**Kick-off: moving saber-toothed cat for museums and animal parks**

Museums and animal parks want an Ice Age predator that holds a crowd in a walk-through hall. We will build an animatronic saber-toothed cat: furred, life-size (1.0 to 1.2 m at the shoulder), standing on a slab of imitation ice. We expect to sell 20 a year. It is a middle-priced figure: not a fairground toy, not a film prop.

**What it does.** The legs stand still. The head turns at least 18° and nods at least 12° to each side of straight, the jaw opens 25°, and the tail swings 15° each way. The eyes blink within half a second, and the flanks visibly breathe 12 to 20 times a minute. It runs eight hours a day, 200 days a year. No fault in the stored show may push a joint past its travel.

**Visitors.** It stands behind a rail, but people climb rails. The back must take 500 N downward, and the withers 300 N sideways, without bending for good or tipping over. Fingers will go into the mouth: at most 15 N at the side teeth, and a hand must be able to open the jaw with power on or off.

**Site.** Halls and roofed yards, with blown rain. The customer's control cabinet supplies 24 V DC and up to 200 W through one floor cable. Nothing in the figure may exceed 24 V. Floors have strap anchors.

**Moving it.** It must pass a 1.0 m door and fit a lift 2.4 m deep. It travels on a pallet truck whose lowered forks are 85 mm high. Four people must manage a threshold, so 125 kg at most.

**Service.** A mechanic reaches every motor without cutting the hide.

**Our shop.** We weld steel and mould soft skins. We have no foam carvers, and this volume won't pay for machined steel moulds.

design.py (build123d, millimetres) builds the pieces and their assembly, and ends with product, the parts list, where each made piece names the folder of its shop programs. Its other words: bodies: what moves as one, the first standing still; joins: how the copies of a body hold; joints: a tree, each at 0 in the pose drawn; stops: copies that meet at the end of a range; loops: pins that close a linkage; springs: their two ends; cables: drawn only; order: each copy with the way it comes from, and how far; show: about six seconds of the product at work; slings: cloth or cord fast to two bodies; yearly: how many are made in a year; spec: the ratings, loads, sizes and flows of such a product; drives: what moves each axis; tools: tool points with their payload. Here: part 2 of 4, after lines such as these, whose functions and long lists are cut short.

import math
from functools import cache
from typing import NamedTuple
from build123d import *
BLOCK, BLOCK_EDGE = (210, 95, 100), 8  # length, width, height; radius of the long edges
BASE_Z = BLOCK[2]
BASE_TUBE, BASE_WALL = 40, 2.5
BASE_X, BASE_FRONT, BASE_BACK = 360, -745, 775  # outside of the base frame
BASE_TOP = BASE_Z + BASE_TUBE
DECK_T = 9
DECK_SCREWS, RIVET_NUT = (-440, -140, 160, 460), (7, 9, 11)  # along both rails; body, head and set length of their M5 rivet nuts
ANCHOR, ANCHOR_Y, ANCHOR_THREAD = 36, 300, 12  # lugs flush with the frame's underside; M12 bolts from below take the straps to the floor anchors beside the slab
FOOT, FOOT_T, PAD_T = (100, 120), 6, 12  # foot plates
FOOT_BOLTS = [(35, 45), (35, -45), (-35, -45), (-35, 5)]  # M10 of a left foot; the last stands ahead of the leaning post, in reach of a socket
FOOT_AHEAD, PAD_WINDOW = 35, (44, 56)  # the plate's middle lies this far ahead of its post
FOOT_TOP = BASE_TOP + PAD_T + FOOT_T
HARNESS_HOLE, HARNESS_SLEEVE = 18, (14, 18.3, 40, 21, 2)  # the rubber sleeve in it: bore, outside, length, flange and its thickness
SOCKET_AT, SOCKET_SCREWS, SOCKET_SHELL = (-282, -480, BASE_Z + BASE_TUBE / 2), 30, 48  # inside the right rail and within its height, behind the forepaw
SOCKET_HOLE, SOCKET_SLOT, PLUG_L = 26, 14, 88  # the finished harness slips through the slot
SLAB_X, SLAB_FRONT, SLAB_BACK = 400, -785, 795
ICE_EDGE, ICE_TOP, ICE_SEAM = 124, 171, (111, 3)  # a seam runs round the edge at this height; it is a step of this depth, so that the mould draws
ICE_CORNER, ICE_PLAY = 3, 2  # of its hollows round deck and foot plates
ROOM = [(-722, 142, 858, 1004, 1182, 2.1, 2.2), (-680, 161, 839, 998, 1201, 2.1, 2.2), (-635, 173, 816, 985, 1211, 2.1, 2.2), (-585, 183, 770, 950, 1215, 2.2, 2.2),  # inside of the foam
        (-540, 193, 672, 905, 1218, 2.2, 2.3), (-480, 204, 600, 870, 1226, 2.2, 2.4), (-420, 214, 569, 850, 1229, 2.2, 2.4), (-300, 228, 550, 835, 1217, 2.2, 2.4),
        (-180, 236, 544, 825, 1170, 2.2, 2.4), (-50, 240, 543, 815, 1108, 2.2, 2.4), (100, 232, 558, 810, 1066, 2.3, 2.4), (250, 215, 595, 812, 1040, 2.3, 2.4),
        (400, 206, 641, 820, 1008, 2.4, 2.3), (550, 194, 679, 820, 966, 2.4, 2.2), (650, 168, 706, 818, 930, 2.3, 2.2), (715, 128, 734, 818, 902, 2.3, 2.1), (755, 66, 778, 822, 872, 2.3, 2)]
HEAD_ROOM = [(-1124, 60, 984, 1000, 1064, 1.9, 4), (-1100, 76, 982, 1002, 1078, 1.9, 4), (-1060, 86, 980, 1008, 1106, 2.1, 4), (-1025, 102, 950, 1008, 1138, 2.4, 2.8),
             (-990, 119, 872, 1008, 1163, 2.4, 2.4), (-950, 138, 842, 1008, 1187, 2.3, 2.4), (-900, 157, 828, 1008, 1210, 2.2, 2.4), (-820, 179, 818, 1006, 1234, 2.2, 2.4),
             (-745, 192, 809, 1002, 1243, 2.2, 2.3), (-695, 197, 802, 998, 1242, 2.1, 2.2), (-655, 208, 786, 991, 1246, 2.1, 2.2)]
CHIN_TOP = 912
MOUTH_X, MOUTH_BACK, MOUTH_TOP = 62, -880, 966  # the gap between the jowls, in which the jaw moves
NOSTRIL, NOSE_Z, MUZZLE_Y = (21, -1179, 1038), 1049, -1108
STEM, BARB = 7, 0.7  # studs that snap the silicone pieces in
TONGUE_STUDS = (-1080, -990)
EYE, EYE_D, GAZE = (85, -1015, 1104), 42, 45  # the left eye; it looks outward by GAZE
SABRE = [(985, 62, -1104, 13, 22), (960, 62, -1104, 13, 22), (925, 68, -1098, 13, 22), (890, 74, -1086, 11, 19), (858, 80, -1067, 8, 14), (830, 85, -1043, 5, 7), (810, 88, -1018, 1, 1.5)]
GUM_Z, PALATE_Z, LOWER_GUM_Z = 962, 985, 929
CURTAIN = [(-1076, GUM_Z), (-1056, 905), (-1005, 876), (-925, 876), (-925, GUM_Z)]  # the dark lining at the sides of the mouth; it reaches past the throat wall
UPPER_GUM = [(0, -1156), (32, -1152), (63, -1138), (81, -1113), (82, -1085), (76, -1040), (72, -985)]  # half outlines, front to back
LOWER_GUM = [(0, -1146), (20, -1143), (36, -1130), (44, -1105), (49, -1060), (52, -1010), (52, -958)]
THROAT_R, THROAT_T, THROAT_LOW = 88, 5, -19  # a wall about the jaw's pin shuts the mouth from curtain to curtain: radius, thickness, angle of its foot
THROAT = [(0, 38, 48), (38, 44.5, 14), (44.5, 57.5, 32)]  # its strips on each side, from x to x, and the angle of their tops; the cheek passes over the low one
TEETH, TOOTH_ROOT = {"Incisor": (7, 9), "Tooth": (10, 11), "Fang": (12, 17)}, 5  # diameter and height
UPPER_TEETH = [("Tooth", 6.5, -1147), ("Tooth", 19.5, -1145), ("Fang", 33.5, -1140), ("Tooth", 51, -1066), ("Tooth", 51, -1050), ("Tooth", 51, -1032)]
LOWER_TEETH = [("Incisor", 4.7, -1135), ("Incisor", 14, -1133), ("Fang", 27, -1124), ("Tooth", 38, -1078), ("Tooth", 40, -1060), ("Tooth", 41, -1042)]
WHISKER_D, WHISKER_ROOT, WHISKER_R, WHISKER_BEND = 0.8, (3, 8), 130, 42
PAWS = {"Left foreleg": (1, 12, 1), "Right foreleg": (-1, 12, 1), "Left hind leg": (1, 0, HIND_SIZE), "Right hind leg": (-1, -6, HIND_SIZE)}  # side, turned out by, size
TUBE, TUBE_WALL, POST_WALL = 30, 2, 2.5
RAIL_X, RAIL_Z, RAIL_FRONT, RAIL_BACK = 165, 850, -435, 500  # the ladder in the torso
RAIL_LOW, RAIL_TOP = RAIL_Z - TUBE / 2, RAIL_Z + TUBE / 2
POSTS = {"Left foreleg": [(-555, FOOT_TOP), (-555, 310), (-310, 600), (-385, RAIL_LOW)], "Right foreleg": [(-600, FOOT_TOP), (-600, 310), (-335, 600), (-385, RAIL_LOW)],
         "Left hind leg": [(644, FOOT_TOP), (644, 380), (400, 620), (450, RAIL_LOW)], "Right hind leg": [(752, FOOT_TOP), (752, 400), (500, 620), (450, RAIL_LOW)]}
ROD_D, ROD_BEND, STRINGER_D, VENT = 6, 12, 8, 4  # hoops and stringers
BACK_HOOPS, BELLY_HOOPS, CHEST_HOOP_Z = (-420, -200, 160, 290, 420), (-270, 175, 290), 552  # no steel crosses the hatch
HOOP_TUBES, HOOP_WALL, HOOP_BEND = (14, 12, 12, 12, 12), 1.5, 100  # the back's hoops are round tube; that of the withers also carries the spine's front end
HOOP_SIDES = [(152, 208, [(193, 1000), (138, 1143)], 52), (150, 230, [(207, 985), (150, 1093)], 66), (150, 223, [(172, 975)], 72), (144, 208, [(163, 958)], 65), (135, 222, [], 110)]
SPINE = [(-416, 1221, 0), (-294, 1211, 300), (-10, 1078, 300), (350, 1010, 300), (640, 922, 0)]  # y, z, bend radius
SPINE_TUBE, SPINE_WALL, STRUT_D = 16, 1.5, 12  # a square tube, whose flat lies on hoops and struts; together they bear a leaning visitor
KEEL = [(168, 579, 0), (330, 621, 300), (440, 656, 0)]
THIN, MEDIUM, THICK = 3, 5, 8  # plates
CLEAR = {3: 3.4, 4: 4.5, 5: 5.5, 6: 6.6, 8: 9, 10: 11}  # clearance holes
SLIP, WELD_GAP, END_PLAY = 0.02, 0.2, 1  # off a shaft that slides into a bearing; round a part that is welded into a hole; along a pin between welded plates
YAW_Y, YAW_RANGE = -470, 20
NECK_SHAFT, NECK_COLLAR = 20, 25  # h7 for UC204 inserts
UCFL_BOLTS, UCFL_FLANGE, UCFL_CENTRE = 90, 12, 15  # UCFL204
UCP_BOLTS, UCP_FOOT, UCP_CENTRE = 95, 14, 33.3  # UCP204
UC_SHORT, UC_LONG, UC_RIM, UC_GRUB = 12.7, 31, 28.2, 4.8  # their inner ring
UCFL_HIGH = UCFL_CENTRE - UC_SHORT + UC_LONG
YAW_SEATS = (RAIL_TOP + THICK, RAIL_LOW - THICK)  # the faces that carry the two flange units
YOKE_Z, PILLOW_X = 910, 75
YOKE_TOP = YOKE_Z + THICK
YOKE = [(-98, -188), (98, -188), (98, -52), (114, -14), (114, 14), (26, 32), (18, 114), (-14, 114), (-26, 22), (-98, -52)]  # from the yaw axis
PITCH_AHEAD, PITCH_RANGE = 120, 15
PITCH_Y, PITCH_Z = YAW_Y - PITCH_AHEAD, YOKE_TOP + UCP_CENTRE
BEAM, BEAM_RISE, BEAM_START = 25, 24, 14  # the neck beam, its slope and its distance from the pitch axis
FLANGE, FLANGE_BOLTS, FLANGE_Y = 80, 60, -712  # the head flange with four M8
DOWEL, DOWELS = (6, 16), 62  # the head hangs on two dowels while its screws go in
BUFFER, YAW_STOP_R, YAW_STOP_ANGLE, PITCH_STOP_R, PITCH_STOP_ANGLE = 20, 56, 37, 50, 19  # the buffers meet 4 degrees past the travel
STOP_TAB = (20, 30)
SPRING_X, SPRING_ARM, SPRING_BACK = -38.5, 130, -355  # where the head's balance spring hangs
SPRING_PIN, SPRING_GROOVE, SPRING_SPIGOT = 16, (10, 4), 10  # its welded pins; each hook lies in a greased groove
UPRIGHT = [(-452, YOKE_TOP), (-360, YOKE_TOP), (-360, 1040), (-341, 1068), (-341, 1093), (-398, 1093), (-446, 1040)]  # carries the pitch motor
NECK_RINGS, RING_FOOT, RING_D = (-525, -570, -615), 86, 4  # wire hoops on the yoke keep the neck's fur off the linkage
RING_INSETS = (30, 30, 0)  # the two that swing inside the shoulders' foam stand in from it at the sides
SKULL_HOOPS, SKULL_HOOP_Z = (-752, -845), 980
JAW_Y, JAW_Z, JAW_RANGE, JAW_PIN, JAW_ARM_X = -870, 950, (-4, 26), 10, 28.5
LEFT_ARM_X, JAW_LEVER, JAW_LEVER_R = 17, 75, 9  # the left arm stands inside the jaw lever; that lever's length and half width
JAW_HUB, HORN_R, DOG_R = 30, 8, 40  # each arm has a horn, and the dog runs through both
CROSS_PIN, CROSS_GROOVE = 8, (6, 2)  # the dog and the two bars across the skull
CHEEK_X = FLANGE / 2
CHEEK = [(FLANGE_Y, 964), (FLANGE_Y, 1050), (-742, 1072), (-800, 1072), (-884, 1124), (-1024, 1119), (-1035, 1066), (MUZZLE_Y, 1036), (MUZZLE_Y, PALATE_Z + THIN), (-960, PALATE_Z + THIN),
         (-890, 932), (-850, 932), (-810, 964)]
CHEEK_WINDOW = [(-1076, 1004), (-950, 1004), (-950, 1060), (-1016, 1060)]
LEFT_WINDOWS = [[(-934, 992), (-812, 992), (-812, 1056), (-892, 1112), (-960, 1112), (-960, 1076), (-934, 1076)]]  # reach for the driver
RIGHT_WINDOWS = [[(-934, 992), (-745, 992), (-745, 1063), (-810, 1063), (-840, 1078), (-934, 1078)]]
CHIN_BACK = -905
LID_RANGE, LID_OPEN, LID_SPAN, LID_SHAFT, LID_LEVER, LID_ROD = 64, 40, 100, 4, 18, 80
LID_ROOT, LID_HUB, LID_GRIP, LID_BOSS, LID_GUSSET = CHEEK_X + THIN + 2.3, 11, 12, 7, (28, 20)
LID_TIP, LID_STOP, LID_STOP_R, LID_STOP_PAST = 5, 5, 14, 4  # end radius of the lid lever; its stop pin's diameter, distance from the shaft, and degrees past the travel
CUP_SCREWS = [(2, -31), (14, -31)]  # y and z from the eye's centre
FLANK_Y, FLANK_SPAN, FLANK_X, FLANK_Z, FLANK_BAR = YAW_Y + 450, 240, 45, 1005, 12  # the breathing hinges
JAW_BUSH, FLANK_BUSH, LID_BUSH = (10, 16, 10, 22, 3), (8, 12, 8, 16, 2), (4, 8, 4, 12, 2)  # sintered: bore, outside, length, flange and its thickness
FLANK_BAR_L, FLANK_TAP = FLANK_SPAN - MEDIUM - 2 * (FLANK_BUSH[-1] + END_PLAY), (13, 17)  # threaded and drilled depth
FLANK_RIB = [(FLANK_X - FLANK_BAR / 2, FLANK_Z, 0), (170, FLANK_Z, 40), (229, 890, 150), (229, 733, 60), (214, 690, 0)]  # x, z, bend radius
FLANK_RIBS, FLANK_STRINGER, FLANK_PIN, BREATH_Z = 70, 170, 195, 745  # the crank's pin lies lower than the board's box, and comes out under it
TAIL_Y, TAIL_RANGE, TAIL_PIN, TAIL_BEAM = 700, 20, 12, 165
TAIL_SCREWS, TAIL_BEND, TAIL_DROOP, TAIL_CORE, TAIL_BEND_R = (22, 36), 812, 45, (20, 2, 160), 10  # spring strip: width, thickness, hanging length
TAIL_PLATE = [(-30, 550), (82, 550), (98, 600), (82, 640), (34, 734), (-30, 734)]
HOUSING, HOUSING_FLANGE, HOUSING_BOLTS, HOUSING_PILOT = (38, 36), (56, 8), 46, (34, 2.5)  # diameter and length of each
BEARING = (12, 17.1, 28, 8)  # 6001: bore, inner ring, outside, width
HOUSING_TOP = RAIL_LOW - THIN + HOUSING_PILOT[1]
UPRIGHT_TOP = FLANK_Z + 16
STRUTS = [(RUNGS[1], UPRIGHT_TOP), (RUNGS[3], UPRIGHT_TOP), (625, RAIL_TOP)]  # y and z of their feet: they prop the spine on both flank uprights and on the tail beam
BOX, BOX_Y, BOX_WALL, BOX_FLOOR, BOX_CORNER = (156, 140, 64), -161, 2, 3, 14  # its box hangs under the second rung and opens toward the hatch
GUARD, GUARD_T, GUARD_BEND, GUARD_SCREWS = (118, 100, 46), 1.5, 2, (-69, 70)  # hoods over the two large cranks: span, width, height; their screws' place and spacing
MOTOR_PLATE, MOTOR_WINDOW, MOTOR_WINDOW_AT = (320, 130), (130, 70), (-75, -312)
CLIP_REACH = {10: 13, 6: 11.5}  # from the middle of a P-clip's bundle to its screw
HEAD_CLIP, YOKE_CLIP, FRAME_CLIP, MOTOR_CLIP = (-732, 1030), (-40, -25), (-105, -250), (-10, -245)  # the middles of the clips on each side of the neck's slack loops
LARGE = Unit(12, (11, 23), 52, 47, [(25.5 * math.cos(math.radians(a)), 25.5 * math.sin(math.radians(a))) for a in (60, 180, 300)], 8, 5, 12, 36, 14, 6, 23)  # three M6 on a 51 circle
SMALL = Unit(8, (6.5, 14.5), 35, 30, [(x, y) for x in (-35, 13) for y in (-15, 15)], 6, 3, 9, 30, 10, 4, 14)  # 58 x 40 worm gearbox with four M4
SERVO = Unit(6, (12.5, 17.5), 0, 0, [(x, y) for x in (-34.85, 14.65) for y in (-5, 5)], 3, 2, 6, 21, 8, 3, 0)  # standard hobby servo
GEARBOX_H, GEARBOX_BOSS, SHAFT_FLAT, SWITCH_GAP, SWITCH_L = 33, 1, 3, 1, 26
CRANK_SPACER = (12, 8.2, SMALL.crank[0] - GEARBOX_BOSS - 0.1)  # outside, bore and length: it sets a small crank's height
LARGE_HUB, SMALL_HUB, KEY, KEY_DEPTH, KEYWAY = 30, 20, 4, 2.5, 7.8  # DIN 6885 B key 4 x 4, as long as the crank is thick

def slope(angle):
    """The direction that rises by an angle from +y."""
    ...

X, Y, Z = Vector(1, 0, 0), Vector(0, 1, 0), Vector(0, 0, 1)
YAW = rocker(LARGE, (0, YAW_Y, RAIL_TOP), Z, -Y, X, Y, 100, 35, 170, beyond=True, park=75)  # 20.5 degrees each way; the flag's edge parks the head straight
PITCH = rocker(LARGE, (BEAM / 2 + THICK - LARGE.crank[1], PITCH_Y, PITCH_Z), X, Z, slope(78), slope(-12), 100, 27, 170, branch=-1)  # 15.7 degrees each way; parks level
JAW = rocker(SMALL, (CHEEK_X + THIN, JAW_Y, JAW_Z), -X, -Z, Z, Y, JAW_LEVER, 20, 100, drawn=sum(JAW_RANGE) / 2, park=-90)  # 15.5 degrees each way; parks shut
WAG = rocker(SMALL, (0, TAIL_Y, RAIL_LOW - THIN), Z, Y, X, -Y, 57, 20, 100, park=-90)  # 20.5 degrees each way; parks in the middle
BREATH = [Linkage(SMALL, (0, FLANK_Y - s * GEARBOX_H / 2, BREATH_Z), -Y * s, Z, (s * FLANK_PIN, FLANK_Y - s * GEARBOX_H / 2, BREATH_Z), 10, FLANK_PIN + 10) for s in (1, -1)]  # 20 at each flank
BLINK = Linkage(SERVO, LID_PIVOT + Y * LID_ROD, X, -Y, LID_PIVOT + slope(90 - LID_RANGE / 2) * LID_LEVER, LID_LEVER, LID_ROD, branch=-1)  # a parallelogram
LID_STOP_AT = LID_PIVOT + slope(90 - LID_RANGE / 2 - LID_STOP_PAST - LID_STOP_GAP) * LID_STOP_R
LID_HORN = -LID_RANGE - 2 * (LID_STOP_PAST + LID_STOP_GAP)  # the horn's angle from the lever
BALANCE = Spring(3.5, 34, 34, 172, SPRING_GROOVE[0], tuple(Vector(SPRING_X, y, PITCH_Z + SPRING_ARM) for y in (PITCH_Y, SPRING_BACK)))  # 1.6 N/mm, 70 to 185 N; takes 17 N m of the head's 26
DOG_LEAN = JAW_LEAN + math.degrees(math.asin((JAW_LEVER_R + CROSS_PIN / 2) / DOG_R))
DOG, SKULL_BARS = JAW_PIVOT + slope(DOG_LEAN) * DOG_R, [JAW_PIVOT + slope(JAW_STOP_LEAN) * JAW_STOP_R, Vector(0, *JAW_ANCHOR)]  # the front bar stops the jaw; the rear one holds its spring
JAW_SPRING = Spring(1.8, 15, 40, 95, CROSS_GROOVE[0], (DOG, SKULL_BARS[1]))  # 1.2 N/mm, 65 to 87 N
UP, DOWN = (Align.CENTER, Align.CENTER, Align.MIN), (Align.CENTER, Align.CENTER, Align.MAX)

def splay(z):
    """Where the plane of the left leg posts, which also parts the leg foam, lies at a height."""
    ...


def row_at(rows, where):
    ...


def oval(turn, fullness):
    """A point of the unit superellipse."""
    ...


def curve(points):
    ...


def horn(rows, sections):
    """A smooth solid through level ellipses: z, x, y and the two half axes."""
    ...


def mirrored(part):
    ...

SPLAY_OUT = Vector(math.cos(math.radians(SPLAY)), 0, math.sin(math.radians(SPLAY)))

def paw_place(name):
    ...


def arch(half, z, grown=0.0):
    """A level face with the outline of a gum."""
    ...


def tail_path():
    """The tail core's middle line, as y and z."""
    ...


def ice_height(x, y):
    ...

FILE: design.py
@cache
def ice():
    """The slab's outer shape, lofted through sections that crowd toward its edges."""
    crowd = lambda k, count: (t := k / count) - 0.1 * math.sin(2 * math.pi * t)
    def section(y):
        top = [Vector(x, y, ice_height(x, y)) for x in (SLAB_X * (2 * crowd(k, 48) - 1) for k in range(49))]
        return Wire([curve(top), *Wire.make_polygon([top[-1], (SLAB_X, y, BASE_Z), (-SLAB_X, y, BASE_Z), top[0]], close=False).edges()])
    return Solid.make_loft([section(SLAB_FRONT + (SLAB_BACK - SLAB_FRONT) * crowd(k, 130)) for k in range(131)])


def foot_place(name, z):
    return Pos(PAWS[name][0] * splay(FOOT_TOP), POSTS[name][0][0] - FOOT_AHEAD, z)


def make_ice():
    z, step = ICE_SEAM
    with BuildPart() as cover:
        add(ice())
        for name, (_, _, size) in PAWS.items():
            with BuildSketch(Plane(paw_place(name) * Pos(0, -64 * size))):  # a level place for the paw
                Ellipse(122 * size, 150 * size)
            extrude(amount=BASE_Z, mode=Mode.SUBTRACT)
            with BuildSketch(Plane(foot_place(name, BASE_TOP))):  # a window for its foot plate
                RectangleRounded(FOOT[0] + ICE_PLAY, FOOT[1] + ICE_PLAY, ICE_CORNER)
            extrude(amount=BASE_Z, mode=Mode.SUBTRACT)
        with BuildSketch(Plane((0, (BASE_FRONT + BASE_BACK) / 2, BASE_TOP + DECK_T))):  # room for frame and deck
            RectangleRounded(2 * BASE_X + ICE_PLAY, BASE_BACK - BASE_FRONT + ICE_PLAY, ICE_CORNER)
        extrude(amount=-BASE_Z, mode=Mode.SUBTRACT)
        with BuildSketch(Plane.XY.offset(BASE_TOP)):  # and for the heads of the deck's screws
            with Locations(*deck_screws()):
                Circle(7)
        extrude(amount=DECK_T + 4, mode=Mode.SUBTRACT)
        with BuildSketch(Plane((0, (SLAB_FRONT + SLAB_BACK) / 2, z))):
            for out, mode in ((step, Mode.ADD), (-step, Mode.SUBTRACT)):
                Rectangle(2 * (SLAB_X + out), SLAB_BACK - SLAB_FRONT + 2 * out, mode=mode)
        extrude(amount=-BASE_Z, mode=Mode.SUBTRACT)
    return cover.part


# ======================================================================== mouth and eyes
@cache
def make_left_sabre():
    z, x, y, *_ = SABRE[0]
    with BuildPart() as sabre:
        add(horn(SABRE, 16))
        with Locations((x, y, z)):
            Hole(3.1, 24)  # for the M6 stud
    return sabre.part


def make_right_sabre():
    return mirrored(make_left_sabre())


def tooth(kind):
    """Its root stands below z = 0, in a socket of the gum."""
    d, high = TEETH[kind]
    with BuildPart() as ivory:
        with BuildSketch(Plane.XZ):
            with BuildLine():
                Polyline((0, high), (0, -TOOTH_ROOT), (d / 2 - 0.5, -TOOTH_ROOT), (d / 2, 0.5 - TOOTH_ROOT), (d / 2, 0))
                TangentArc((d / 2, 0), (d / 8, high), tangent=(0, 1))
                Line((d / 8, high), (0, high))
            make_face()
        revolve()
    return ivory.part


def make_incisor():
    return tooth("Incisor")


def make_tooth():
    return tooth("Tooth")


def make_fang():
    return tooth("Fang")


def tooth_places(kind, upper):
    teeth, z, way = (UPPER_TEETH, GUM_Z, -Z) if upper else (LOWER_TEETH, LOWER_GUM_Z, Z)
    return [Plane((s * x, y, z), X, way).location for name, x, y in teeth if name == kind for s in (1, -1)]


def make_upper_gum():
    _, x, y, thick, long = SABRE[0]
    with BuildPart() as gum:
        extrude(arch(UPPER_GUM, GUM_Z), PALATE_Z - GUM_Z, dir=Z)
        with BuildSketch(Plane.XY.offset(GUM_Z)):
            with Locations((0, -1064)):
                RectangleRounded(70, 140, 22)
        extrude(amount=14, mode=Mode.SUBTRACT)  # the vault of the palate
        with BuildSketch(Plane.XY.offset(GUM_Z)):
            with Locations((x, y), (-x, y)):
                Ellipse(thick + 0.6, long + 0.6)
        extrude(amount=PALATE_Z - GUM_Z, mode=Mode.SUBTRACT)
        for kind in ("Tooth", "Fang"):
            with Locations(*tooth_places(kind, True)):
                Hole(TEETH[kind][0] / 2 + 0.1, TOOTH_ROOT)
        with BuildSketch(*[Plane.YZ.offset(s * (MOUTH_X - 1.7)) for s in (1, -1)]):
            Polygon(*CURTAIN, align=None)
        extrude(amount=1.2, both=True)
        with Locations((0, JAW_Y - THROAT_R - THROAT_T - 3, GUM_Z)):
            Box(2 * MOUTH_X - 3, 26, 11, align=(Align.CENTER, Align.MAX, Align.MAX))  # the soft palate ends 3 from the throat
    return gum.part


def make_lower_gum():
    with BuildPart() as gum:
        extrude(arch(LOWER_GUM, CHIN_TOP), LOWER_GUM_Z - CHIN_TOP, dir=Z)
        chamfer(gum.faces().sort_by(Axis.Z)[-1].edges(), 2)
        extrude(arch(LOWER_GUM, CHIN_TOP, -3.5), THIN, dir=Z, mode=Mode.SUBTRACT)  # hides the chin plate
        with Locations((0, LOWER_GUM[-1][1], CHIN_TOP)):
            Box(80, 10, 2 * THIN, mode=Mode.SUBTRACT)
        for kind, (d, _) in TEETH.items():
            with Locations(*tooth_places(kind, False)):
                Hole(d / 2 + 0.1, TOOTH_ROOT)
        with Locations(*[(0, y, LOWER_GUM_Z) for y in TONGUE_STUDS]):
            CounterBoreHole(STEM / 2 + 0.1, STEM / 2 + BARB + 0.5, LOWER_GUM_Z - CHIN_TOP - 2 * THIN)
        for inner, outer, top in THROAT:
            with BuildSketch(Plane((0, JAW_Y, JAW_Z), X, X.cross(slope(180 - THROAT_LOW)))):
                with Locations(*[(s * (inner + outer) / 2, THROAT_R + THROAT_T / 2) for s in (1, -1)]):
                    Rectangle(outer - inner, THROAT_T)
            revolve(axis=Axis((0, JAW_Y, JAW_Z), -X), revolution_arc=top - THROAT_LOW)
    return gum.part


def make_eye():
    """A bought acrylic eye that looks along z."""
    with BuildPart() as eye:
        Sphere(EYE_D / 2)
        with Locations((0, 0, EYE_D / 2 + 12)):
            Sphere(13.4, rotation=(90, 0, 0), mode=Mode.SUBTRACT)  # the pupil
    return eye.part


def lune(inner, outer, start, span, gusset=None):
    """Part of a ball's shell about the x axis, from start degrees above the line of sight upward. Its ends stop short of the axis."""
    ahead = slope(180 - start)
    with BuildPart() as shell:
        with BuildSketch(Plane((0, 0, 0), X, X.cross(ahead))):
            Circle(outer)
            if gusset:
                Rectangle(*gusset, align=(Align.MAX, Align.MIN))
            Circle(inner, mode=Mode.SUBTRACT)
            with Locations((0, 2.5)):
                Rectangle(3 * outer, outer, align=(Align.CENTER, Align.MIN), mode=Mode.INTERSECT)
        revolve(axis=Axis((0, 0, 0), -X), revolution_arc=span)
    return shell.part


@cache
def make_left_eyelid():
    """The eye's centre is the origin."""
    shell, root = lune(EYE_D / 2 + 0.7, EYE_D / 2 + 2.7, LID_OPEN, LID_SPAN, LID_GUSSET), LID_ROOT - EYE[0]
    with BuildPart() as lid:
        with BuildSketch(Plane.YZ.offset(root)):
            Circle(LID_HUB / 2)
        extrude(amount=-root - EYE_D / 2 - 1)
        add(shell)
        with Locations((root + LID_GRIP / 2, 0, 0)):
            Cylinder(4.5, LID_BOSS, align=UP)
        with Locations(Plane((root, 0, 0), Y, -X)):
            Hole(LID_SHAFT / 2 + 0.05, LID_GRIP + 1)
        with Locations((root + LID_GRIP / 2, 0, LID_BOSS)):
            Hole(2, LID_BOSS - LID_SHAFT / 2 - 0.5)  # for the insert of the set screw
            Hole(1.6, LID_BOSS)
    return lid.part


def make_right_eyelid():
    return mirrored(make_left_eyelid())


@cache
def make_left_eye_cup():
    """The lower lid, which holds the eye on a foot. The eye's centre is the origin."""
    shell, root = lune(EYE_D / 2 + 0.1, EYE_D / 2 + 2.7, 185, 143), CHEEK_X + THIN - EYE[0]
    (y0, z), (y1, _) = CUP_SCREWS
    with BuildPart() as cup:
        with BuildSketch(Plane.YZ.offset(root)):
            with Locations((y0, z + 13)):
                Rectangle(y1 - y0, 6, align=(Align.MIN, Align.CENTER))
        extrude(amount=-root - 3)
        Sphere(EYE_D / 2 + 1, mode=Mode.SUBTRACT)
        add(shell)
        with Locations((-EYE_D / 2, 0, 0)):
            Cylinder(LID_HUB / 2 + 1, 10, rotation=(0, 90, 0), mode=Mode.SUBTRACT)  # clears the upper lid's hub
        with BuildSketch(Plane.YZ.offset(root)):
            with Locations(((y0 + y1) / 2, z + 5)):
                RectangleRounded(y1 - y0 + 10, 20, 3)
            with Locations(*CUP_SCREWS):
                Circle(CLEAR[3] / 2, mode=Mode.SUBTRACT)
        extrude(amount=THIN)
    return cup.part


def make_right_eye_cup():
    return mirrored(make_left_eye_cup())


def make_whisker():
    """A bought bristle with a thick root; it leaves along z and curves toward x."""
    with BuildPart() as bristle:
        with BuildLine(Plane.XZ) as path:
            JernArc((0, WHISKER_ROOT[1]), (0, 1), WHISKER_R, -WHISKER_BEND)
        with BuildSketch(Plane.XY.offset(WHISKER_ROOT[1])):
            Circle(WHISKER_D / 2)
        sweep(path=path.wire())
        Cylinder(WHISKER_ROOT[0] / 2, WHISKER_ROOT[1], align=UP)
    return bristle.part


def eye_place(side):
    return Plane((side * EYE[0], *EYE[1:]), Z, (side * math.sin(math.radians(GAZE)), -math.cos(math.radians(GAZE)), 0)).location


# ======================================================================== steelwork
# All but the blocks lies under the ice or the skin
def grid(across, along):
    return [(x * across / 2, y * along / 2) for x in (1, -1) for y in (1, -1)]


def polar(radius, angle):
    return radius * math.cos(math.radians(angle)), radius * math.sin(math.radians(angle))


def arm(a, ra, b, rb):
    """The outline of a lever: two circles and their tangents."""
    a, b = Vector(a), Vector(b)
    along = (b - a).normalized()
    left, right = (along.rotate(Axis.Z, s * math.degrees(math.acos((ra - rb) / (b - a).length))) for s in (1, -1))
    return Face(Wire([Edge.make_line(a + right * ra, b + right * rb), Edge.make_three_point_arc(b + right * rb, b + along * rb, b + left * rb),
                      Edge.make_line(b + left * rb, a + left * ra), Edge.make_three_point_arc(a + left * ra, a - along * ra, a + right * ra)]))


def rounded(corners, radius):
    with BuildSketch() as shape:
        Polygon(*corners, align=None)
        fillet(shape.vertices(), radius)
    return shape.sketch


def switch_hole(link, plane):
    return tuple(plane.to_local_coords(link.switch.position))[:2]


def motor_holes(link, plane):
    """Middles and diameters of the holes for a motor and its home switch (M8 x 1), in the plate that lies in a plane."""
    holes = [((0, 0), link.unit.boss), *[(p, CLEAR[link.unit.fixing]) for p in link.unit.screws]]
    return [(tuple(plane.to_local_coords((link.motor * Pos(*p)).position))[:2], d) for p, d in holes] + [(switch_hole(link, plane), 8)]


def tube(size, wall, length, cuts=((0, 0), (0, 0)), vent=False):
    """Square tube along x from the origin. cuts: mitre and bevel of each end."""
    ends = [Plane((x, 0, 0), z_dir=(1, -math.tan(math.radians(m)), -math.tan(math.radians(b)))) for x, (m, b) in zip((0, length), cuts)]
    with BuildPart() as bar:
        with BuildSketch(Plane.YZ.offset(-size)):
            RectangleRounded(size, size, 2 * wall)
            RectangleRounded(size - 2 * wall, size - 2 * wall, wall, mode=Mode.SUBTRACT)
        extrude(amount=length + 2 * size)
        split(bisect_by=ends[0], keep=Keep.TOP)
        split(bisect_by=ends[1], keep=Keep.BOTTOM)
        if vent:
            with Locations(Plane((2 * size, 0, -size / 2), X, -Z)):
                Hole(VENT / 2, 2 * wall)
    return bar.part


def bent(path, d=ROD_D, wall=None, square=False):
    """Rod, or round or square tube, through corners (u, v, bend radius)."""
    with BuildPart() as rod:
        with BuildLine() as line:
            FilletPolyline(*[p[:2] for p in path], radius=[p[2] for p in path[1:-1]])
        with BuildSketch(Plane(path[0][:2], Z, Vector(path[1][:2]) - Vector(path[0][:2]))):
            if square:
                RectangleRounded(d, d, 2 * wall)
                RectangleRounded(d - 2 * wall, d - 2 * wall, wall, mode=Mode.SUBTRACT)
            else:
                Circle(d / 2)
                if wall:
                    Circle(d / 2 - wall, mode=Mode.SUBTRACT)
        sweep(path=line.wire())
    return rod.part


def bar(d, length):
    with BuildPart() as rod:
        Cylinder(d / 2, length, align=UP)
    return rod.part


# ---- base
def make_block():
    with BuildPart() as block:
        Box(*BLOCK, align=UP)
        fillet(block.edges().filter_by(Axis.X), BLOCK_EDGE)
    return block.part


def make_base_rail():
    with BuildPart() as rail:
        add(tube(BASE_TUBE, BASE_WALL, BASE_BACK - BASE_FRONT))
        with Locations(*[(y - BASE_FRONT, 0, BASE_TUBE / 2) for y in DECK_SCREWS]):
            CounterSinkHole(RIVET_NUT[0] / 2, RIVET_NUT[1] / 2, 2 * BASE_WALL, 90)
    return rail.part


def make_crossbar():
    return tube(BASE_TUBE, BASE_WALL, 2 * (BASE_X - BASE_TUBE), vent=True)


def make_anchor_plate():
    with BuildPart() as plate:
        with BuildSketch():
            RectangleRounded(ANCHOR, ANCHOR, 3)
        extrude(amount=PAD_T)
        Hole(ANCHOR_THREAD / 2)
    return plate.part


def foot(thick, bolt, window=None):
    with BuildPart() as plate:
        with BuildSketch():
            RectangleRounded(*FOOT, 12)
            with Locations(*FOOT_BOLTS):
                Circle(bolt / 2, mode=Mode.SUBTRACT)
            with Locations((0, FOOT_AHEAD)):
                Circle(HARNESS_HOLE / 2, mode=Mode.SUBTRACT)
            if window:
                with Locations((0, -FOOT_AHEAD / 2)):
                    RectangleRounded(*window, 10, mode=Mode.SUBTRACT)
        extrude(amount=thick)
    return plate.part


def make_foot_pad():
    return foot(PAD_T, 10, PAD_WINDOW)


def make_foot_plate():
    return foot(FOOT_T, CLEAR[10])


def make_socket_bracket():
    """The socket's axis is the origin; the shut end is welded to the rail."""
    with BuildPart() as plate:
        with BuildSketch():
            with Locations((BASE_TUBE - BASE_X - SOCKET_AT[0], 0)):
                RectangleRounded(1.5 * BASE_TUBE, BASE_TUBE - 1, 2, align=(Align.MIN, Align.CENTER))
            Circle(SOCKET_HOLE / 2, mode=Mode.SUBTRACT)
            Rectangle(BASE_TUBE, SOCKET_SLOT, align=(Align.MIN, Align.CENTER), mode=Mode.SUBTRACT)
            with GridLocations(SOCKET_SCREWS, SOCKET_SCREWS, 2, 2):
                Circle(1.5, mode=Mode.SUBTRACT)  # M3
        extrude(amount=THIN)
    return plate.part


def deck_screws():
    return [(s * (BASE_X - BASE_TUBE / 2), y) for s in (1, -1) for y in DECK_SCREWS]


def make_deck():
    with BuildPart() as deck:
        with BuildSketch():
            with Locations((0, (BASE_FRONT + BASE_BACK) / 2)):
                Rectangle(2 * BASE_X, BASE_BACK - BASE_FRONT)
            with Locations(*[foot_place(name, 0) for name in PAWS]):
                RectangleRounded(FOOT[0] + 30, FOOT[1] + 30, 8, mode=Mode.SUBTRACT)
        extrude(amount=DECK_T)
        with Locations(*deck_screws()):
            Hole(CLEAR[5] / 2)
    return deck.part


# ---- legs and torso
def post_points(name):
    return [Vector(PAWS[name][0] * splay(z), y, z) for y, z in POSTS[name]]


def post_frame(name, k):
    a, b = post_points(name)[k:k + 2]
    return Plane(a, b - a, (PAWS[name][0] * SPLAY_OUT.X, 0, SPLAY_OUT.Z))


def post_cuts(name, k):
    """Length, and mitre and bevel at each end, of one of a leg's three tubes."""
    points, frame = post_points(name), post_frame(name, k)
    ways = [(b - a).normalized() for a, b in zip(points, points[1:])]
    normals = [Z, ways[0] + ways[1], ways[1] + ways[2], Z][k:k + 2]
    return (points[k + 1] - points[k]).length, [[-math.degrees(math.atan(n.dot(across) / n.dot(frame.x_dir))) for across in (frame.y_dir, frame.z_dir)] for n in normals]


def post(name, k):
    return tube(TUBE, POST_WALL, *post_cuts(name, k))


def make_left_foreleg_pastern():
    return post("Left foreleg", 0)


def make_left_foreleg_shank():
    return post("Left foreleg", 1)


def make_left_foreleg_upper_post():
    return post("Left foreleg", 2)


def make_right_foreleg_pastern():
    return post("Right foreleg", 0)


def make_right_foreleg_shank():
    return post("Right foreleg", 1)


def make_right_foreleg_upper_post():
    return post("Right foreleg", 2)


def make_left_hind_leg_pastern():
    return post("Left hind leg", 0)


def make_left_hind_leg_shank():
    return post("Left hind leg", 1)


def make_left_hind_leg_upper_post():
    return post("Left hind leg", 2)


def make_right_hind_leg_pastern():
    return post("Right hind leg", 0)


def make_right_hind_leg_shank():
    return post("Right hind leg", 1)


def make_right_hind_leg_upper_post():
    return post("Right hind leg", 2)


def make_ladder_rail():
    with BuildPart() as rail:
        add(tube(TUBE, TUBE_WALL, RAIL_BACK - RAIL_FRONT))
        with Locations((POSTS["Right foreleg"][-1][0] - RAIL_FRONT, 0, 0)):
            Hole(HARNESS_HOLE / 2)
    return rail.part


def make_rung():
    return tube(TUBE, TUBE_WALL, 2 * RAIL_X - TUBE, vent=True)


def make_tail_beam():
    return tube(TUBE, TUBE_WALL, TAIL_BEAM)


def beside(stringer, y, apart):
    """Height and slope, at y, of a line that runs so far above a stringer's middle."""
    (y0, z0, _), (y1, z1, _) = next((a, b) for a, b in zip(stringer, stringer[1:]) if a[0] <= y < b[0])
    return z0 + ((y - y0) * (z1 - z0) + apart * math.hypot(y1 - y0, z1 - z0)) / (y1 - y0), math.degrees(math.atan2(z1 - z0, y1 - y0))


def hoop_path(rows, y, foot_x, foot_z, crown_z=None, d=ROD_D):
    """Corners of a hoop that follows the inside of the foam, from one foot over its crown to the other."""
    _, half, bottom, mid, top, above, below = row_at(rows, y)
    crown_z = crown_z or round(top - 2 * d / 3)
    way, bottom, top = (1, bottom + 5, crown_z) if crown_z > foot_z else (-1, crown_z, top - 5)

    def spot(turn):
        high, n = (top - mid, above) if turn > 0 else (mid - bottom, below)
        u, v = oval(turn, n)
        return Vector((half - 0.75 * d) * u, mid + high * v)

    start = min((k / 100 for k in range(-100, 100)), key=lambda turn: abs(spot(turn).Y - foot_z))
    steps = [start + (way * math.pi / 2 - start) * k / 3 for k in range(4)]
    points, tangents = [spot(t) for t in steps], [(spot(t + way * 1e-4) - spot(t - way * 1e-4)).normalized() for t in steps]
    path = [(foot_x, foot_z, 0), (round(points[0].X), foot_z, ROD_BEND)]
    for k, (p, t, q, s) in enumerate(zip(points, tangents, points[1:], tangents[1:])):
        corner = p + t * ((q - p).cross(s).Z / t.cross(s).Z)
        room = min((corner - p).length - (3 * ROD_BEND if k == 0 else 8), (corner - q).length - 8)
        path.append((round(corner.X), round(corner.Y) if k < 2 else crown_z, max(ROD_BEND, 10 * (room / math.tan(math.radians(t.get_angle(s)) / 2) // 10))))
    return path + [(-x, z, r) for x, z, r in path[::-1]]


def back_hoop(k):
    """Corners, diameter and wall of a hoop whose feet lie on the rails. Its crown lies under the spine; at the withers it is level with it, so that the yoke lifts out below them."""
    d, (foot_x, heel_x, flank, crown_x) = HOOP_TUBES[k], HOOP_SIDES[k]
    foot_z, crown_z = RAIL_TOP + d / 2, beside(SPINE, BACK_HOOPS[k], -(SPINE_TUBE + d) / 2)[0] if k else SPINE[0][1]
    path = [(foot_x, foot_z, 0), (heel_x, foot_z, 2 * d), *[(x, z, HOOP_BEND) for x, z in flank], (crown_x, crown_z, HOOP_BEND)]
    return path + [(-x, z, r) for x, z, r in path[::-1]], d, HOOP_WALL


def belly_hoop(k):
    return hoop_path(ROOM, BELLY_HOOPS[k], RAIL_X - 10, RAIL_LOW - ROD_D / 2, beside(KEEL, BELLY_HOOPS[k], ROD_D)[0] if k else CHEST_HOOP_Z)


def neck_ring(k):
    rows = [(y, half - RING_INSETS[k], *rest) for y, half, *rest in ROOM]
    return hoop_path(rows, NECK_RINGS[k], RING_FOOT, YOKE_Z - RING_D / 2, d=RING_D)


def skull_hoop(k):
    return hoop_path(HEAD_ROOM, SKULL_HOOPS[k], CHEEK_X + THIN, SKULL_HOOP_Z)


def make_withers_hoop():
    return bent(*back_hoop(0))


def make_shoulder_hoop():
    return bent(*back_hoop(1))


def make_back_hoop():
    return bent(*back_hoop(2))


def make_loin_hoop():
    return bent(*back_hoop(3))


def make_hip_hoop():
    return bent(*back_hoop(4))


def make_chest_hoop():
    return bent(belly_hoop(0))


def make_belly_hoop():
    return bent(belly_hoop(1))


def make_groin_hoop():
    return bent(belly_hoop(2))


def make_rear_neck_ring():
    return bent(neck_ring(0), RING_D)


def make_middle_neck_ring():
    return bent(neck_ring(1), RING_D)


def make_front_neck_ring():
    return bent(neck_ring(2), RING_D)


def make_rear_skull_hoop():
    return bent(skull_hoop(0))


def make_front_skull_hoop():
    return bent(skull_hoop(1))


def make_spine():
    """Its front end is coped to the withers hoop, and welded all round."""
    with BuildPart() as spine:
        add(bent(SPINE, SPINE_TUBE, SPINE_WALL, square=True))
        with Locations((BACK_HOOPS[0], SPINE[0][1])):
            Hole(HOOP_TUBES[0] / 2)
    return spine.part


def strut_cut(k):
    """A strut's length, and the mitre of its top."""
    y, foot_z = STRUTS[k]
    top, lean = beside(SPINE, y, -SPINE_TUBE / 2)
    return top - foot_z, lean

def strut(k):
    """Rod along x from the origin."""
    length, mitre = strut_cut(k)
    with BuildPart() as rod:
        with BuildSketch(Plane.YZ):
            Circle(STRUT_D / 2)
        extrude(amount=length + STRUT_D)
        split(bisect_by=Plane((length, 0, 0), z_dir=polar(1, -mitre)), keep=Keep.BOTTOM)
    return rod.part


def make_front_strut():
    return strut(0)


def make_middle_strut():
    return strut(1)


def make_rear_strut():
    return strut(2)


def make_keel():
    return bent(KEEL)


# ---- neck
def yaw_buffers():
    return [polar(YAW_STOP_R, s * YAW_STOP_ANGLE - 90) for s in (1, -1)]


def make_bearing_plate():
    """The yaw axis is the origin; the back edge lies on the front rung."""
    with BuildPart() as plate:
        with BuildSketch():
            add(rounded([(-62, 62), (-62, -36), (-42, -62), (42, -62), (62, -36), (62, 62)], 6))
            Circle(13, mode=Mode.SUBTRACT)
        extrude(amount=THICK)
        with GridLocations(UCFL_BOLTS, 0, 2, 1):
            Hole(5)  # M10
        with Locations(*yaw_buffers()):
            Hole(3)  # M6
    return plate.part


def guard_place(link):
    """On the plate that carries a neck motor, about its shaft."""
    return Plane(link.centre + link.axis * MEDIUM, X if link is YAW else Z, link.axis).location


def guard_screws(link):
    return [guard_place(link) * Pos(GUARD_SCREWS[0], s * GUARD_SCREWS[1] / 2) for s in (1, -1)]


def guard_holes(link, plane):
    return [tuple(plane.to_local_coords(screw.position))[:2] for screw in guard_screws(link)]


def guard_path():
    """The middle line of a guard's foot, wall, roof and skirt, as x and z."""
    span, _, high = GUARD
    return [(GUARD_SCREWS[0] - 8, GUARD_T / 2), (-span / 2, GUARD_T / 2), (-span / 2, high), (span / 2, high), (span / 2, 6)]


def make_crank_guard():
    """Keeps foam and cables off a crank."""
    with BuildPart() as hood:
        with BuildLine(Plane.XZ) as middle:
            FilletPolyline(*guard_path(), radius=GUARD_BEND + GUARD_T / 2)
        with BuildSketch(Plane((guard_path()[0][0], 0, GUARD_T / 2), Y, X)):
            Rectangle(GUARD[1], GUARD_T)
        sweep(path=middle.wire())
        with Locations(*[(GUARD_SCREWS[0], s * GUARD_SCREWS[1] / 2) for s in (1, -1)]):
            Hole(CLEAR[4] / 2)
    return hood.part


# P-clips: the bundle's diameter, and the place, whose x points to the screw
CLIPS = [(6, Plane((*MOTOR_CLIP, RAIL_TOP + MEDIUM), -Y, Z)), (10, Plane((*FRAME_CLIP, RAIL_TOP + MEDIUM), X, Z)),
         (10, Plane((YOKE_CLIP[0], YAW_Y + YOKE_CLIP[1], YOKE_TOP), X, Z)), (10, Plane((-CHEEK_X - THIN, *HEAD_CLIP), -Z, -X))]


def clip_screw(k):
    d, place = CLIPS[k]
    return place.location * Pos(CLIP_REACH[d], 0)


def clip_hole(k, plane):
    return tuple(plane.to_local_coords(clip_screw(k).position))[:2]


def make_motor_plate():
    """Carries the yaw motor and two cable clips."""
    with BuildPart() as plate:
        with BuildSketch():
            with Locations((0, YAW.centre.Y)):
                RectangleRounded(*MOTOR_PLATE, 6)
            with Locations(MOTOR_WINDOW_AT):
                RectangleRounded(*MOTOR_WINDOW, 10, mode=Mode.SUBTRACT)
            for middle, d in motor_holes(YAW, Plane.XY):
                with Locations(middle):
                    Circle(d / 2, mode=Mode.SUBTRACT)
        extrude(amount=MEDIUM)
        with Locations(clip_hole(0, Plane.XY), clip_hole(1, Plane.XY)):
            Hole(2.5)  # M5
        with Locations(*guard_holes(YAW, Plane.XY)):
            Hole(2)  # M4
    return plate.part


def shaft(steps, lead=0.5):
    """A turned piece along z from the origin, as diameters and lengths, with both ends chamfered."""
    with BuildPart() as turned:
        z = 0
        for d, length in steps:
            with Locations((0, 0, z)):
                Cylinder(d / 2, length, align=UP)
            z += length
        rims = turned.edges().filter_by(GeomType.CIRCLE).group_by(Axis.Z)
        chamfer(rims[0] + rims[-1], lead)
    return turned.part


YAW_FOOT, YAW_NECK = YAW_SEATS[1] - UCFL_HIGH - 0.7, YAW_SEATS[0] + UCFL_HIGH
YAW_SHAFT = [(NECK_SHAFT - SLIP, YAW_NECK - YAW_FOOT), (NECK_COLLAR - 1, YOKE_Z - YAW_NECK), (NECK_SHAFT - SLIP, THICK)]
PITCH_SHAFT = [(NECK_SHAFT - SLIP, UC_LONG + 2), (NECK_COLLAR, 2 * (PILLOW_X - UC_SHORT)), (NECK_SHAFT - SLIP, UC_LONG + 2)]


def make_yaw_shaft():
    return shaft(YAW_SHAFT)


def make_pitch_shaft():
    return shaft(PITCH_SHAFT)


def pillow_bolts():
    return [(x, y - PITCH_AHEAD) for x, y in grid(2 * PILLOW_X, UCP_BOLTS)]


def pitch_buffers():
    return [((BEAM + THICK) / 2, s * PITCH_STOP_R - PITCH_AHEAD) for s in (1, -1)]


def make_yoke():
    with BuildPart() as plate:
        with BuildSketch():
            add(rounded(YOKE, 10))
            Circle((NECK_SHAFT + WELD_GAP) / 2, mode=Mode.SUBTRACT)
            with Locations((0, -PITCH_AHEAD)):
                RectangleRounded(2 * PILLOW_X - 46, 2 * PITCH_STOP_R - 30, 12, mode=Mode.SUBTRACT)
        extrude(amount=THICK)
        with Locations(*pillow_bolts()):
            Hole(CLEAR[10] / 2)
        with Locations(clip_hole(2, Plane((0, YAW_Y, 0), X, Z))):
            Hole(2.5)  # M5
        with Locations((YAW.pin.X, 0)):
            Hole(LARGE.pin / 2)  # M8
        with Locations(*pitch_buffers()):
            Hole(3)  # M6
    return plate.part


def make_stop_tab():
    with BuildPart() as tab:
        with BuildSketch() as side:
            Rectangle(*STOP_TAB, align=(Align.CENTER, Align.MAX))
            fillet(side.vertices().group_by(Axis.Y)[0], 4)
        extrude(amount=MEDIUM)
    return tab.part


def make_motor_upright():
    with BuildPart() as plate:
        with BuildSketch() as side:
            Polygon(*UPRIGHT, align=None)
            fillet(side.vertices().sort_by(Axis.Y)[2:], 10)
            for middle, d in motor_holes(PITCH, Plane.YZ):
                with Locations(middle):
                    Circle(d / 2, mode=Mode.SUBTRACT)
            with Locations((PITCH.centre.Y, YOKE_TOP + 34)):
                SlotOverall(54, 26, mode=Mode.SUBTRACT)
        extrude(amount=MEDIUM)
        with Locations((SPRING_BACK, PITCH_Z + SPRING_ARM)):
            Hole((SPRING_SPIGOT + WELD_GAP) / 2)
        with Locations(*guard_holes(PITCH, Plane.YZ)):
            Hole(2)  # M4
    return plate.part


def neck_lever(pin, d, lobes):
    """A side plate of the neck beam, about the pitch axis, with a hole for the pin at the end of its arm. The lobes meet the buffers."""
    under = UCP_CENTRE - BUFFER
    with BuildPart() as plate:
        with BuildSketch():
            add(arm((0, 0), 21, pin, 11))
            add(arm((0, 0), under, polar(PITCH_STOP_R + 6, 180 - PITCH_STOP_ANGLE), under))
            if lobes:
                add(arm((0, 0), under, polar(PITCH_STOP_R + 6, PITCH_STOP_ANGLE), under))
            Circle((NECK_COLLAR + WELD_GAP) / 2, mode=Mode.SUBTRACT)
        extrude(amount=THICK)
        with Locations(pin):
            Hole(d / 2)
    return plate.part


def make_pitch_lever():
    return neck_lever((PITCH.pin.Y - PITCH_Y, PITCH.pin.Z - PITCH_Z), LARGE.pin, True)


def make_spring_lever():
    return neck_lever((0, SPRING_ARM), SPRING_SPIGOT + WELD_GAP, False)


BEAM_CUTS = (PITCH_Y - FLANGE_Y - MEDIUM) / math.cos(math.radians(BEAM_RISE)) - BEAM_START, [(0, 0), (0, BEAM_RISE)]


def make_neck_beam():
    return tube(BEAM, TUBE_WALL, *BEAM_CUTS)


def flange(thick, bolt, middle, dowel):
    with BuildPart() as plate:
        with BuildSketch():
            RectangleRounded(FLANGE, FLANGE, 4)
            Circle(middle / 2, mode=Mode.SUBTRACT)
        extrude(amount=thick)
        with GridLocations(FLANGE_BOLTS, FLANGE_BOLTS, 2, 2):
            Hole(bolt / 2)
        with GridLocations(0, DOWELS, 1, 2):
            Hole(dowel / 2)
    return plate.part


def make_neck_flange():
    return flange(MEDIUM, CLEAR[8], 8, DOWEL[0] + 0.2)


def make_skull_flange():
    return flange(THICK, 8, 44, DOWEL[0])


def coil(spring):
    """Its hooks open toward +x. The coils are drawn as a tube"""
    mean = (spring.outer - spring.wire) / 2
    with BuildPart() as wound:
        with Locations((0, 0, spring.fitted / 2)):
            Cylinder(spring.outer / 2, spring.fitted - 2 * spring.outer + 3 * spring.wire)
            Hole(spring.outer / 2 - spring.wire)
        for z, way in ((spring.outer / 2, -1), (spring.fitted - spring.outer / 2, 1)):
            with BuildSketch(Plane((-mean, 0, z))) as section:
                Circle(spring.wire / 2 - SLIP)
            revolve(axis=Axis((0, 0, z), Y * way), revolution_arc=160)
            extrude(section.sketch, -way * mean)
    return wound.part


def make_balance_spring():
    return coil(BALANCE)


def spring_pin_steps(plate_x, thick):
    """Head, groove, post and spigot of a pin that stands on a plate's right face."""
    return [(SPRING_PIN, THIN), SPRING_GROOVE, (SPRING_PIN, plate_x - SPRING_X - SPRING_GROOVE[1] / 2), (SPRING_SPIGOT, thick)]


FRONT_PIN_STEPS, REAR_PIN_STEPS = spring_pin_steps(-BEAM / 2 - THICK, THICK), spring_pin_steps(PITCH.centre.X, MEDIUM)


def make_front_spring_pin():
    return shaft(FRONT_PIN_STEPS)


def make_rear_spring_pin():
    return shaft(REAR_PIN_STEPS)


def crank(unit, hub, throws, set_screw):
    """The arm lies along x and ends in the flag for the home switch; the set screw stands along y."""
    thick = unit.crank[1] - unit.crank[0]
    with BuildPart() as lever:
        with BuildSketch():
            add(arm((0, 0), hub / 2, (unit.flag - unit.pin - 1, 0), unit.pin + 1))
            Circle((unit.shaft + SLIP) / 2, mode=Mode.SUBTRACT)
            if unit is LARGE:
                Rectangle(KEYWAY, KEY, align=(Align.MIN, Align.CENTER), mode=Mode.SUBTRACT)
            else:
                with Locations((0, SHAFT_FLAT + SLIP)):
                    Rectangle(unit.shaft, THIN, align=(Align.CENTER, Align.MIN))  # the bore is a D, as the shaft is
        extrude(amount=thick)
        with Locations(*[(throw, 0) for throw in throws]):
            Hole(unit.pin / 2)
        with Locations(Plane((0, hub, thick / 2), X, Y)):
            Hole(set_screw / 2, hub)
    return lever.part


def make_yaw_crank():
    return crank(LARGE, LARGE_HUB, [YAW.throw], 5)


def make_pitch_crank():
    return crank(LARGE, LARGE_HUB, [PITCH.throw], 5)


def make_small_crank():
    return crank(SMALL, SMALL_HUB, [BREATH[0].throw, JAW.throw], 4)


SPACERS = {8: (12, 8.2), 6: (9, 6.2), 3: (6, 3.2)}  # outside and bore, by the rod end's size


def sleeve(outside, bore, length):
    with BuildPart() as turned:
        Cylinder(outside / 2, length, align=UP)
        Hole(bore / 2)
    return turned.part


def spacer(unit):
    return sleeve(*SPACERS[unit.pin], unit.spacer)


def make_large_spacer():
    return spacer(LARGE)


def make_small_spacer():
    return spacer(SMALL)


def make_crank_spacer():
    return sleeve(*CRANK_SPACER)


def make_lid_spacer():
    return spacer(SERVO)


# ---- skull, drawn as y and z of the cat
def servo_screws():
    return [tuple((BLINK.motor * Pos(*p)).position)[1:] for p in SERVO.screws]


def cup_screws():
    return [(EYE[1] + y, EYE[2] + z) for y, z in CUP_SCREWS]


def cheek(windows, holes):
    with BuildPart() as plate:
        with BuildSketch():
            add(rounded(CHEEK, 4))
            for window in (CHEEK_WINDOW, *windows):
                add(rounded(window, 6), mode=Mode.SUBTRACT)
        extrude(amount=THIN)
        for middle, d in [((JAW_Y, JAW_Z), JAW_PIN), (EYE[1:], 2 * LID_SHAFT), *[(p, 3) for p in cup_screws()], *[((p.Y, p.Z), CROSS_PIN + WELD_GAP) for p in SKULL_BARS], *holes]:
            with Locations(middle):
                Hole(d / 2)
    return plate.part


def make_left_cheek():
    return cheek(LEFT_WINDOWS, motor_holes(JAW, Plane.YZ))


def make_right_cheek():
    with BuildPart() as plate:
        add(cheek(RIGHT_WINDOWS, [(clip_hole(3, Plane.YZ), CLEAR[5]), ((LID_STOP_AT.Y, LID_STOP_AT.Z), LID_STOP + WELD_GAP), *[(p, SERVO.fixing) for p in servo_screws()]]))
        with Locations((BLINK.centre.Y + 10.1, BLINK.centre.Z)):
            Box(41, 20.6, 3 * THIN, mode=Mode.SUBTRACT)  # for a standard servo
    return plate.part


def sabre_studs():
    return [(s * SABRE[0][1], SABRE[0][2]) for s in (1, -1)]


def gum_outline(half, inset):
    """The straight-sided plate that backs a gum."""
    left = [(x - inset, y + inset * (x < 45)) for x, y in half[1:]]
    return left + [(-x, y) for x, y in left[::-1]]


def make_palate_plate():
    with BuildPart() as plate:
        with BuildSketch():
            add(rounded(gum_outline(UPPER_GUM, 2), 5))
            with Locations((0, -1060)):
                RectangleRounded(54, 110, 12, mode=Mode.SUBTRACT)
            with Locations(*sabre_studs()):
                Circle(CLEAR[6] / 2, mode=Mode.SUBTRACT)
        extrude(amount=THIN)
    return plate.part


def make_muzzle_plate():
    """Closes the skull at the front and holds the nose."""
    with BuildPart() as plate:
        with BuildSketch():
            add(rounded([(-CHEEK_X - THIN, 1008), (CHEEK_X + THIN, 1008), (CHEEK_X + THIN, 1036), (14, NOSE_Z + 13), (-14, NOSE_Z + 13), (-CHEEK_X - THIN, 1036)], 3))
            with Locations((0, NOSE_Z)):
                Circle(STEM / 2 + 0.1, mode=Mode.SUBTRACT)
        extrude(amount=THIN)
    return plate.part


def make_chin_plate():
    outline = gum_outline(LOWER_GUM, 5)
    middle = len(outline) // 2
    with BuildPart() as plate:
        with BuildSketch():
            add(rounded([*outline[:middle], (outline[middle - 1][0] - 2, CHIN_BACK), (outline[middle][0] + 2, CHIN_BACK), *outline[middle:]], 4))
            with Locations((0, -1030)):
                RectangleRounded(50, 140, 16, mode=Mode.SUBTRACT)
        extrude(amount=THIN)
    return plate.part


def jaw_arm():
    """About the jaw's pin; its foot is welded on the chin plate."""
    sole, dog = CHIN_TOP + THIN - JAW_Z, polar(DOG_R, DOG_LEAN)
    with BuildPart() as plate:
        with BuildSketch():
            Circle(JAW_HUB / 2)
            Polygon((-82, sole), (CHIN_BACK - JAW_Y - 4, sole), (8, -12), (-8, 8), (-82, sole + 10), align=None)
            add(arm((0, 0), HORN_R, dog, HORN_R))
        extrude(amount=THICK)
        Hole(JAW_BUSH[1] / 2)  # seat of the bush
        with Locations(dog):
            Hole((CROSS_PIN + WELD_GAP) / 2)
    return plate.part


def make_left_jaw_arm():
    return jaw_arm()


def make_right_jaw_arm():
    return jaw_arm()


def make_jaw_lever():
    """Turns on the jaw's pin beside the left arm."""
    with BuildPart() as lever:
        with BuildSketch():
            Circle(JAW_HUB / 2)
            add(arm((0, 0), JAW_LEVER_R, (JAW_LEVER, 0), JAW_LEVER_R))
        extrude(amount=THICK)
        Hole(JAW_BUSH[1] / 2)  # seat of the bush
        with Locations((JAW_LEVER, 0)):
            Hole(SMALL.pin / 2)  # M6
    return lever.part


def cross_pin_steps(half):
    side = (CROSS_PIN, half - CROSS_GROOVE[1] / 2)
    return [side, CROSS_GROOVE, side]


DOG_STEPS, SKULL_BAR_STEPS = cross_pin_steps(JAW_ARM_X + THICK), cross_pin_steps(CHEEK_X + THIN)


def make_jaw_dog():
    return shaft(DOG_STEPS)


def make_skull_bar():
    return shaft(SKULL_BAR_STEPS)


def make_jaw_spring():
    return coil(JAW_SPRING)


CLIP_GROOVE = (9.6, 1.1)  # DIN 471, 10 x 1
JAW_PIN_STEPS = [(JAW_PIN - 2 * SLIP, 3), CLIP_GROOVE, (JAW_PIN - 2 * SLIP, 2 * (CHEEK_X + THIN) + END_PLAY), CLIP_GROOVE, (JAW_PIN - 2 * SLIP, 3)]


def make_jaw_pin():
    return shaft(JAW_PIN_STEPS)


LID_SHAFT_STEPS = [(LID_SHAFT - 2 * SLIP, 2 * (LID_ROOT + LID_GRIP))]


def make_lid_shaft():
    return shaft(LID_SHAFT_STEPS, 0.3)


def make_lid_stop():
    return bar(LID_STOP, THIN + SERVO.crank[1] + 0.5)


def make_lid_lever():
    with BuildPart() as lever:
        with BuildSketch():
            add(arm((0, 0), LID_BOSS, (LID_LEVER, 0), LID_TIP))
            add(arm((0, 0), LID_BOSS, polar(LID_LEVER, LID_HORN), LID_TIP))
        extrude(amount=MEDIUM)
        Hole(LID_SHAFT / 2)
        with Locations((LID_LEVER, 0)):
            Hole(SERVO.pin / 2)  # M3
        with Locations(Plane((0, 10, MEDIUM / 2), X, Y)):
            Hole(1.5, 10)  # M3 set screw
    return lever.part


# ---- breathing, drawn as x and z of the cat
def make_flank_upright():
    with BuildPart() as plate:
        with BuildSketch():
            add(rounded([(-80, RAIL_TOP), (80, RAIL_TOP), (FLANK_X + 16, UPRIGHT_TOP), (-FLANK_X - 16, UPRIGHT_TOP)], 4))
            add(rounded([(-58, RAIL_TOP + 16), (58, RAIL_TOP + 16), (FLANK_X - 2, FLANK_Z - 20), (2 - FLANK_X, FLANK_Z - 20)], 10), mode=Mode.SUBTRACT)
        extrude(amount=MEDIUM)
        with Locations((FLANK_X, FLANK_Z), (-FLANK_X, FLANK_Z)):
            Hole(FLANK_BUSH[1] / 2)  # seats of the bushes
    return plate.part


def make_breath_plate():
    with BuildPart() as plate:
        with BuildSketch():
            add(rounded([(-26, BREATH_Z - 46), (26, BREATH_Z - 46), (40, RAIL_TOP - 6), (-40, RAIL_TOP - 6)], 5))
            for middle, d in motor_holes(BREATH[0], Plane.XZ):
                with Locations(middle):
                    Circle(d / 2, mode=Mode.SUBTRACT)
        extrude(amount=THIN)
    return plate.part


def make_flank_bar():
    with BuildPart() as hinge:
        Cylinder(FLANK_BAR / 2, FLANK_BAR_L)
        with Locations(*[Plane((0, 0, s * FLANK_BAR_L / 2), X, Z * s) for s in (1, -1)]):
            Hole(3, FLANK_TAP[0])  # M6
            Hole(2.5, FLANK_TAP[1])
        with Locations(*[Plane((0, 0, s * FLANK_RIBS), Y, X) for s in (1, -1)]):
            Hole((ROD_D + WELD_GAP) / 2)
    return hinge.part


def make_flank_rib():
    return bent(FLANK_RIB)


def flank_stringers():
    """Where the two stringers lie against the inside of the ribs."""
    a, b, inside = Vector(FLANK_RIB[1][:2]), Vector(FLANK_RIB[2][:2]), (ROD_D + STRINGER_D) / 2
    return [(b.X - inside, BREATH_Z), tuple((a + b) / 2 + (b - a).normalized().cross(Z) * inside)[:2]]


def make_flank_stringer():
    return bar(STRINGER_D, FLANK_STRINGER)


def make_flank_lug():
    reach = flank_stringers()[0][0] - FLANK_PIN
    with BuildPart() as lug:
        with BuildSketch():
            add(arm((0, 0), 10, (reach, 0), 9))
            with Locations((reach, 0)):
                Circle((STRINGER_D + WELD_GAP) / 2, mode=Mode.SUBTRACT)
        extrude(amount=THICK)
        Hole(SMALL.pin / 2)  # M6
    return lug.part


# ---- tail
def housing_bolts():
    return [polar(HOUSING_BOLTS / 2, angle) for angle in range(45, 360, 90)]


def make_tail_plate():
    with BuildPart() as plate:
        with BuildSketch():
            add(rounded(TAIL_PLATE, 6))
            for middle, d in [*motor_holes(WAG, Plane.XY), ((0, TAIL_Y), HOUSING_PILOT[0] + 0.3), *[((x, TAIL_Y + y), CLEAR[4]) for x, y in housing_bolts()]]:
                with Locations(middle):
                    Circle(d / 2, mode=Mode.SUBTRACT)
        extrude(amount=THIN)
    return plate.part


HOUSING_STEPS = [(HOUSING[0], HOUSING[1] - HOUSING_FLANGE[1] - HOUSING_PILOT[1]), HOUSING_FLANGE, HOUSING_PILOT]
HOUSING_BORE = 24  # the shoulders touch the outer rings only


def make_tail_housing():
    with BuildPart() as housing:
        add(shaft(HOUSING_STEPS))
        Hole(HOUSING_BORE / 2)
        with Locations(Plane((0, 0, 0), X, -Z), Plane.XY.offset(HOUSING[1])):
            CounterSinkHole((BEARING[2] - SLIP) / 2, BEARING[2] / 2 + 0.5, BEARING[3], 90)  # N7 seats for 6001
        with Locations(*housing_bolts()):
            Hole(2)  # M4
    return housing.part


TAIL_LEVER_Z = WAG.centre.Z + SMALL.crank[0]
TAIL_PIN_STEPS = [(8, 11), (6.2, 2.5), (TAIL_PIN - SLIP, HOUSING[1] - 0.5), (16, TAIL_LEVER_Z - HOUSING_TOP), (TAIL_PIN, THICK)]  # M8, its relief, journal, collar, spigot


def make_tail_pin():
    return shaft(TAIL_PIN_STEPS, 0.8)


TAIL_WASHER, TAIL_SPACER = (16, 8.5, 3), (16, 12.2, HOUSING[1] - 2 * BEARING[3])  # outside, bore and length; the nut clamps the inner rings through them, and not the balls


def make_tail_washer():
    return sleeve(*TAIL_WASHER)


def make_tail_spacer():
    return sleeve(*TAIL_SPACER)


def make_tail_lever():
    with BuildPart() as lever:
        with BuildSketch():
            add(arm((0, 0), 14, (WAG.pin.X, 0), 9))
            add(arm((0, 0), 14, (0, TAIL_SCREWS[1]), 10))
            Circle((TAIL_PIN + WELD_GAP) / 2, mode=Mode.SUBTRACT)
        extrude(amount=THICK)
        with Locations((WAG.pin.X, 0)):
            Hole(SMALL.pin / 2)  # M6
        with Locations(*[(0, y) for y in TAIL_SCREWS]):
            Hole(2.5)  # M5
    return lever.part


def make_tail_core():
    """The underside of its level part lies on z = 0, and the tail pin on the origin."""
    width, thick, _ = TAIL_CORE
    path = [(y - TAIL_Y, z - tail_path()[0][1] + thick / 2) for y, z in tail_path()]
    with BuildPart() as strip:
        with BuildLine(Plane.YZ) as middle:
            FilletPolyline(*path, radius=TAIL_BEND_R + thick / 2)
        with BuildSketch(Plane((0, *path[0]), X, Y)):
            Rectangle(width, thick)
        sweep(path=middle.wire())
        with Locations(*[(0, y) for y in TAIL_SCREWS]):
            Hole(CLEAR[5] / 2)
    return strip.part


# ---- the driver board in its box, drawn with the open side toward +z; x points to the tail
class Gland(NamedTuple):
    """A size of nylon cable gland."""
    thread: float
    pitch: float
    cable: float  # the thickest that it takes
    flats: float
    high: float  # above the wall
    nut: tuple  # across flats, and thickness
    tail: float  # length of its thread


class Port(NamedTuple):
    """A size of sealed panel socket and its cable plug, IEC 61076-2, A-coded."""
    size: int  # the plug's thread
    poles: int
    thread: float  # in the wall
    pitch: float
    tail: float
    flange: tuple  # diameter and thickness
    nut: tuple  # across flats, and thickness
    reach: float  # of the plug into the socket
    plug: tuple  # diameter and length outside the socket
    cable: float
    grams: tuple  # socket, nut, plug

    @property
    def high(self):
        return self.flange[1] + self.plug[1]


M20 = Gland(20, 1.5, 13, 25, 27, (26, 6), 8)
SWITCH_PORT = Port(8, 3, 10, 0.75, 12, (13, 3), (12, 2.5), 6.5, (12.5, 36.5), 5, (6.2, 1, 5.9))
PORT_SIZES = {"motor": Port(12, 4, 16, 1.5, 15, (20, 4), (19, 3), 8.5, (20, 46.5), 6.5, (20.8, 2.8, 22.8)), "switch": SWITCH_PORT, "servo": SWITCH_PORT._replace(poles=4)}
BOX_PLACE = Plane((0, BOX_Y, RAIL_LOW - THIN), Y, -Z).location
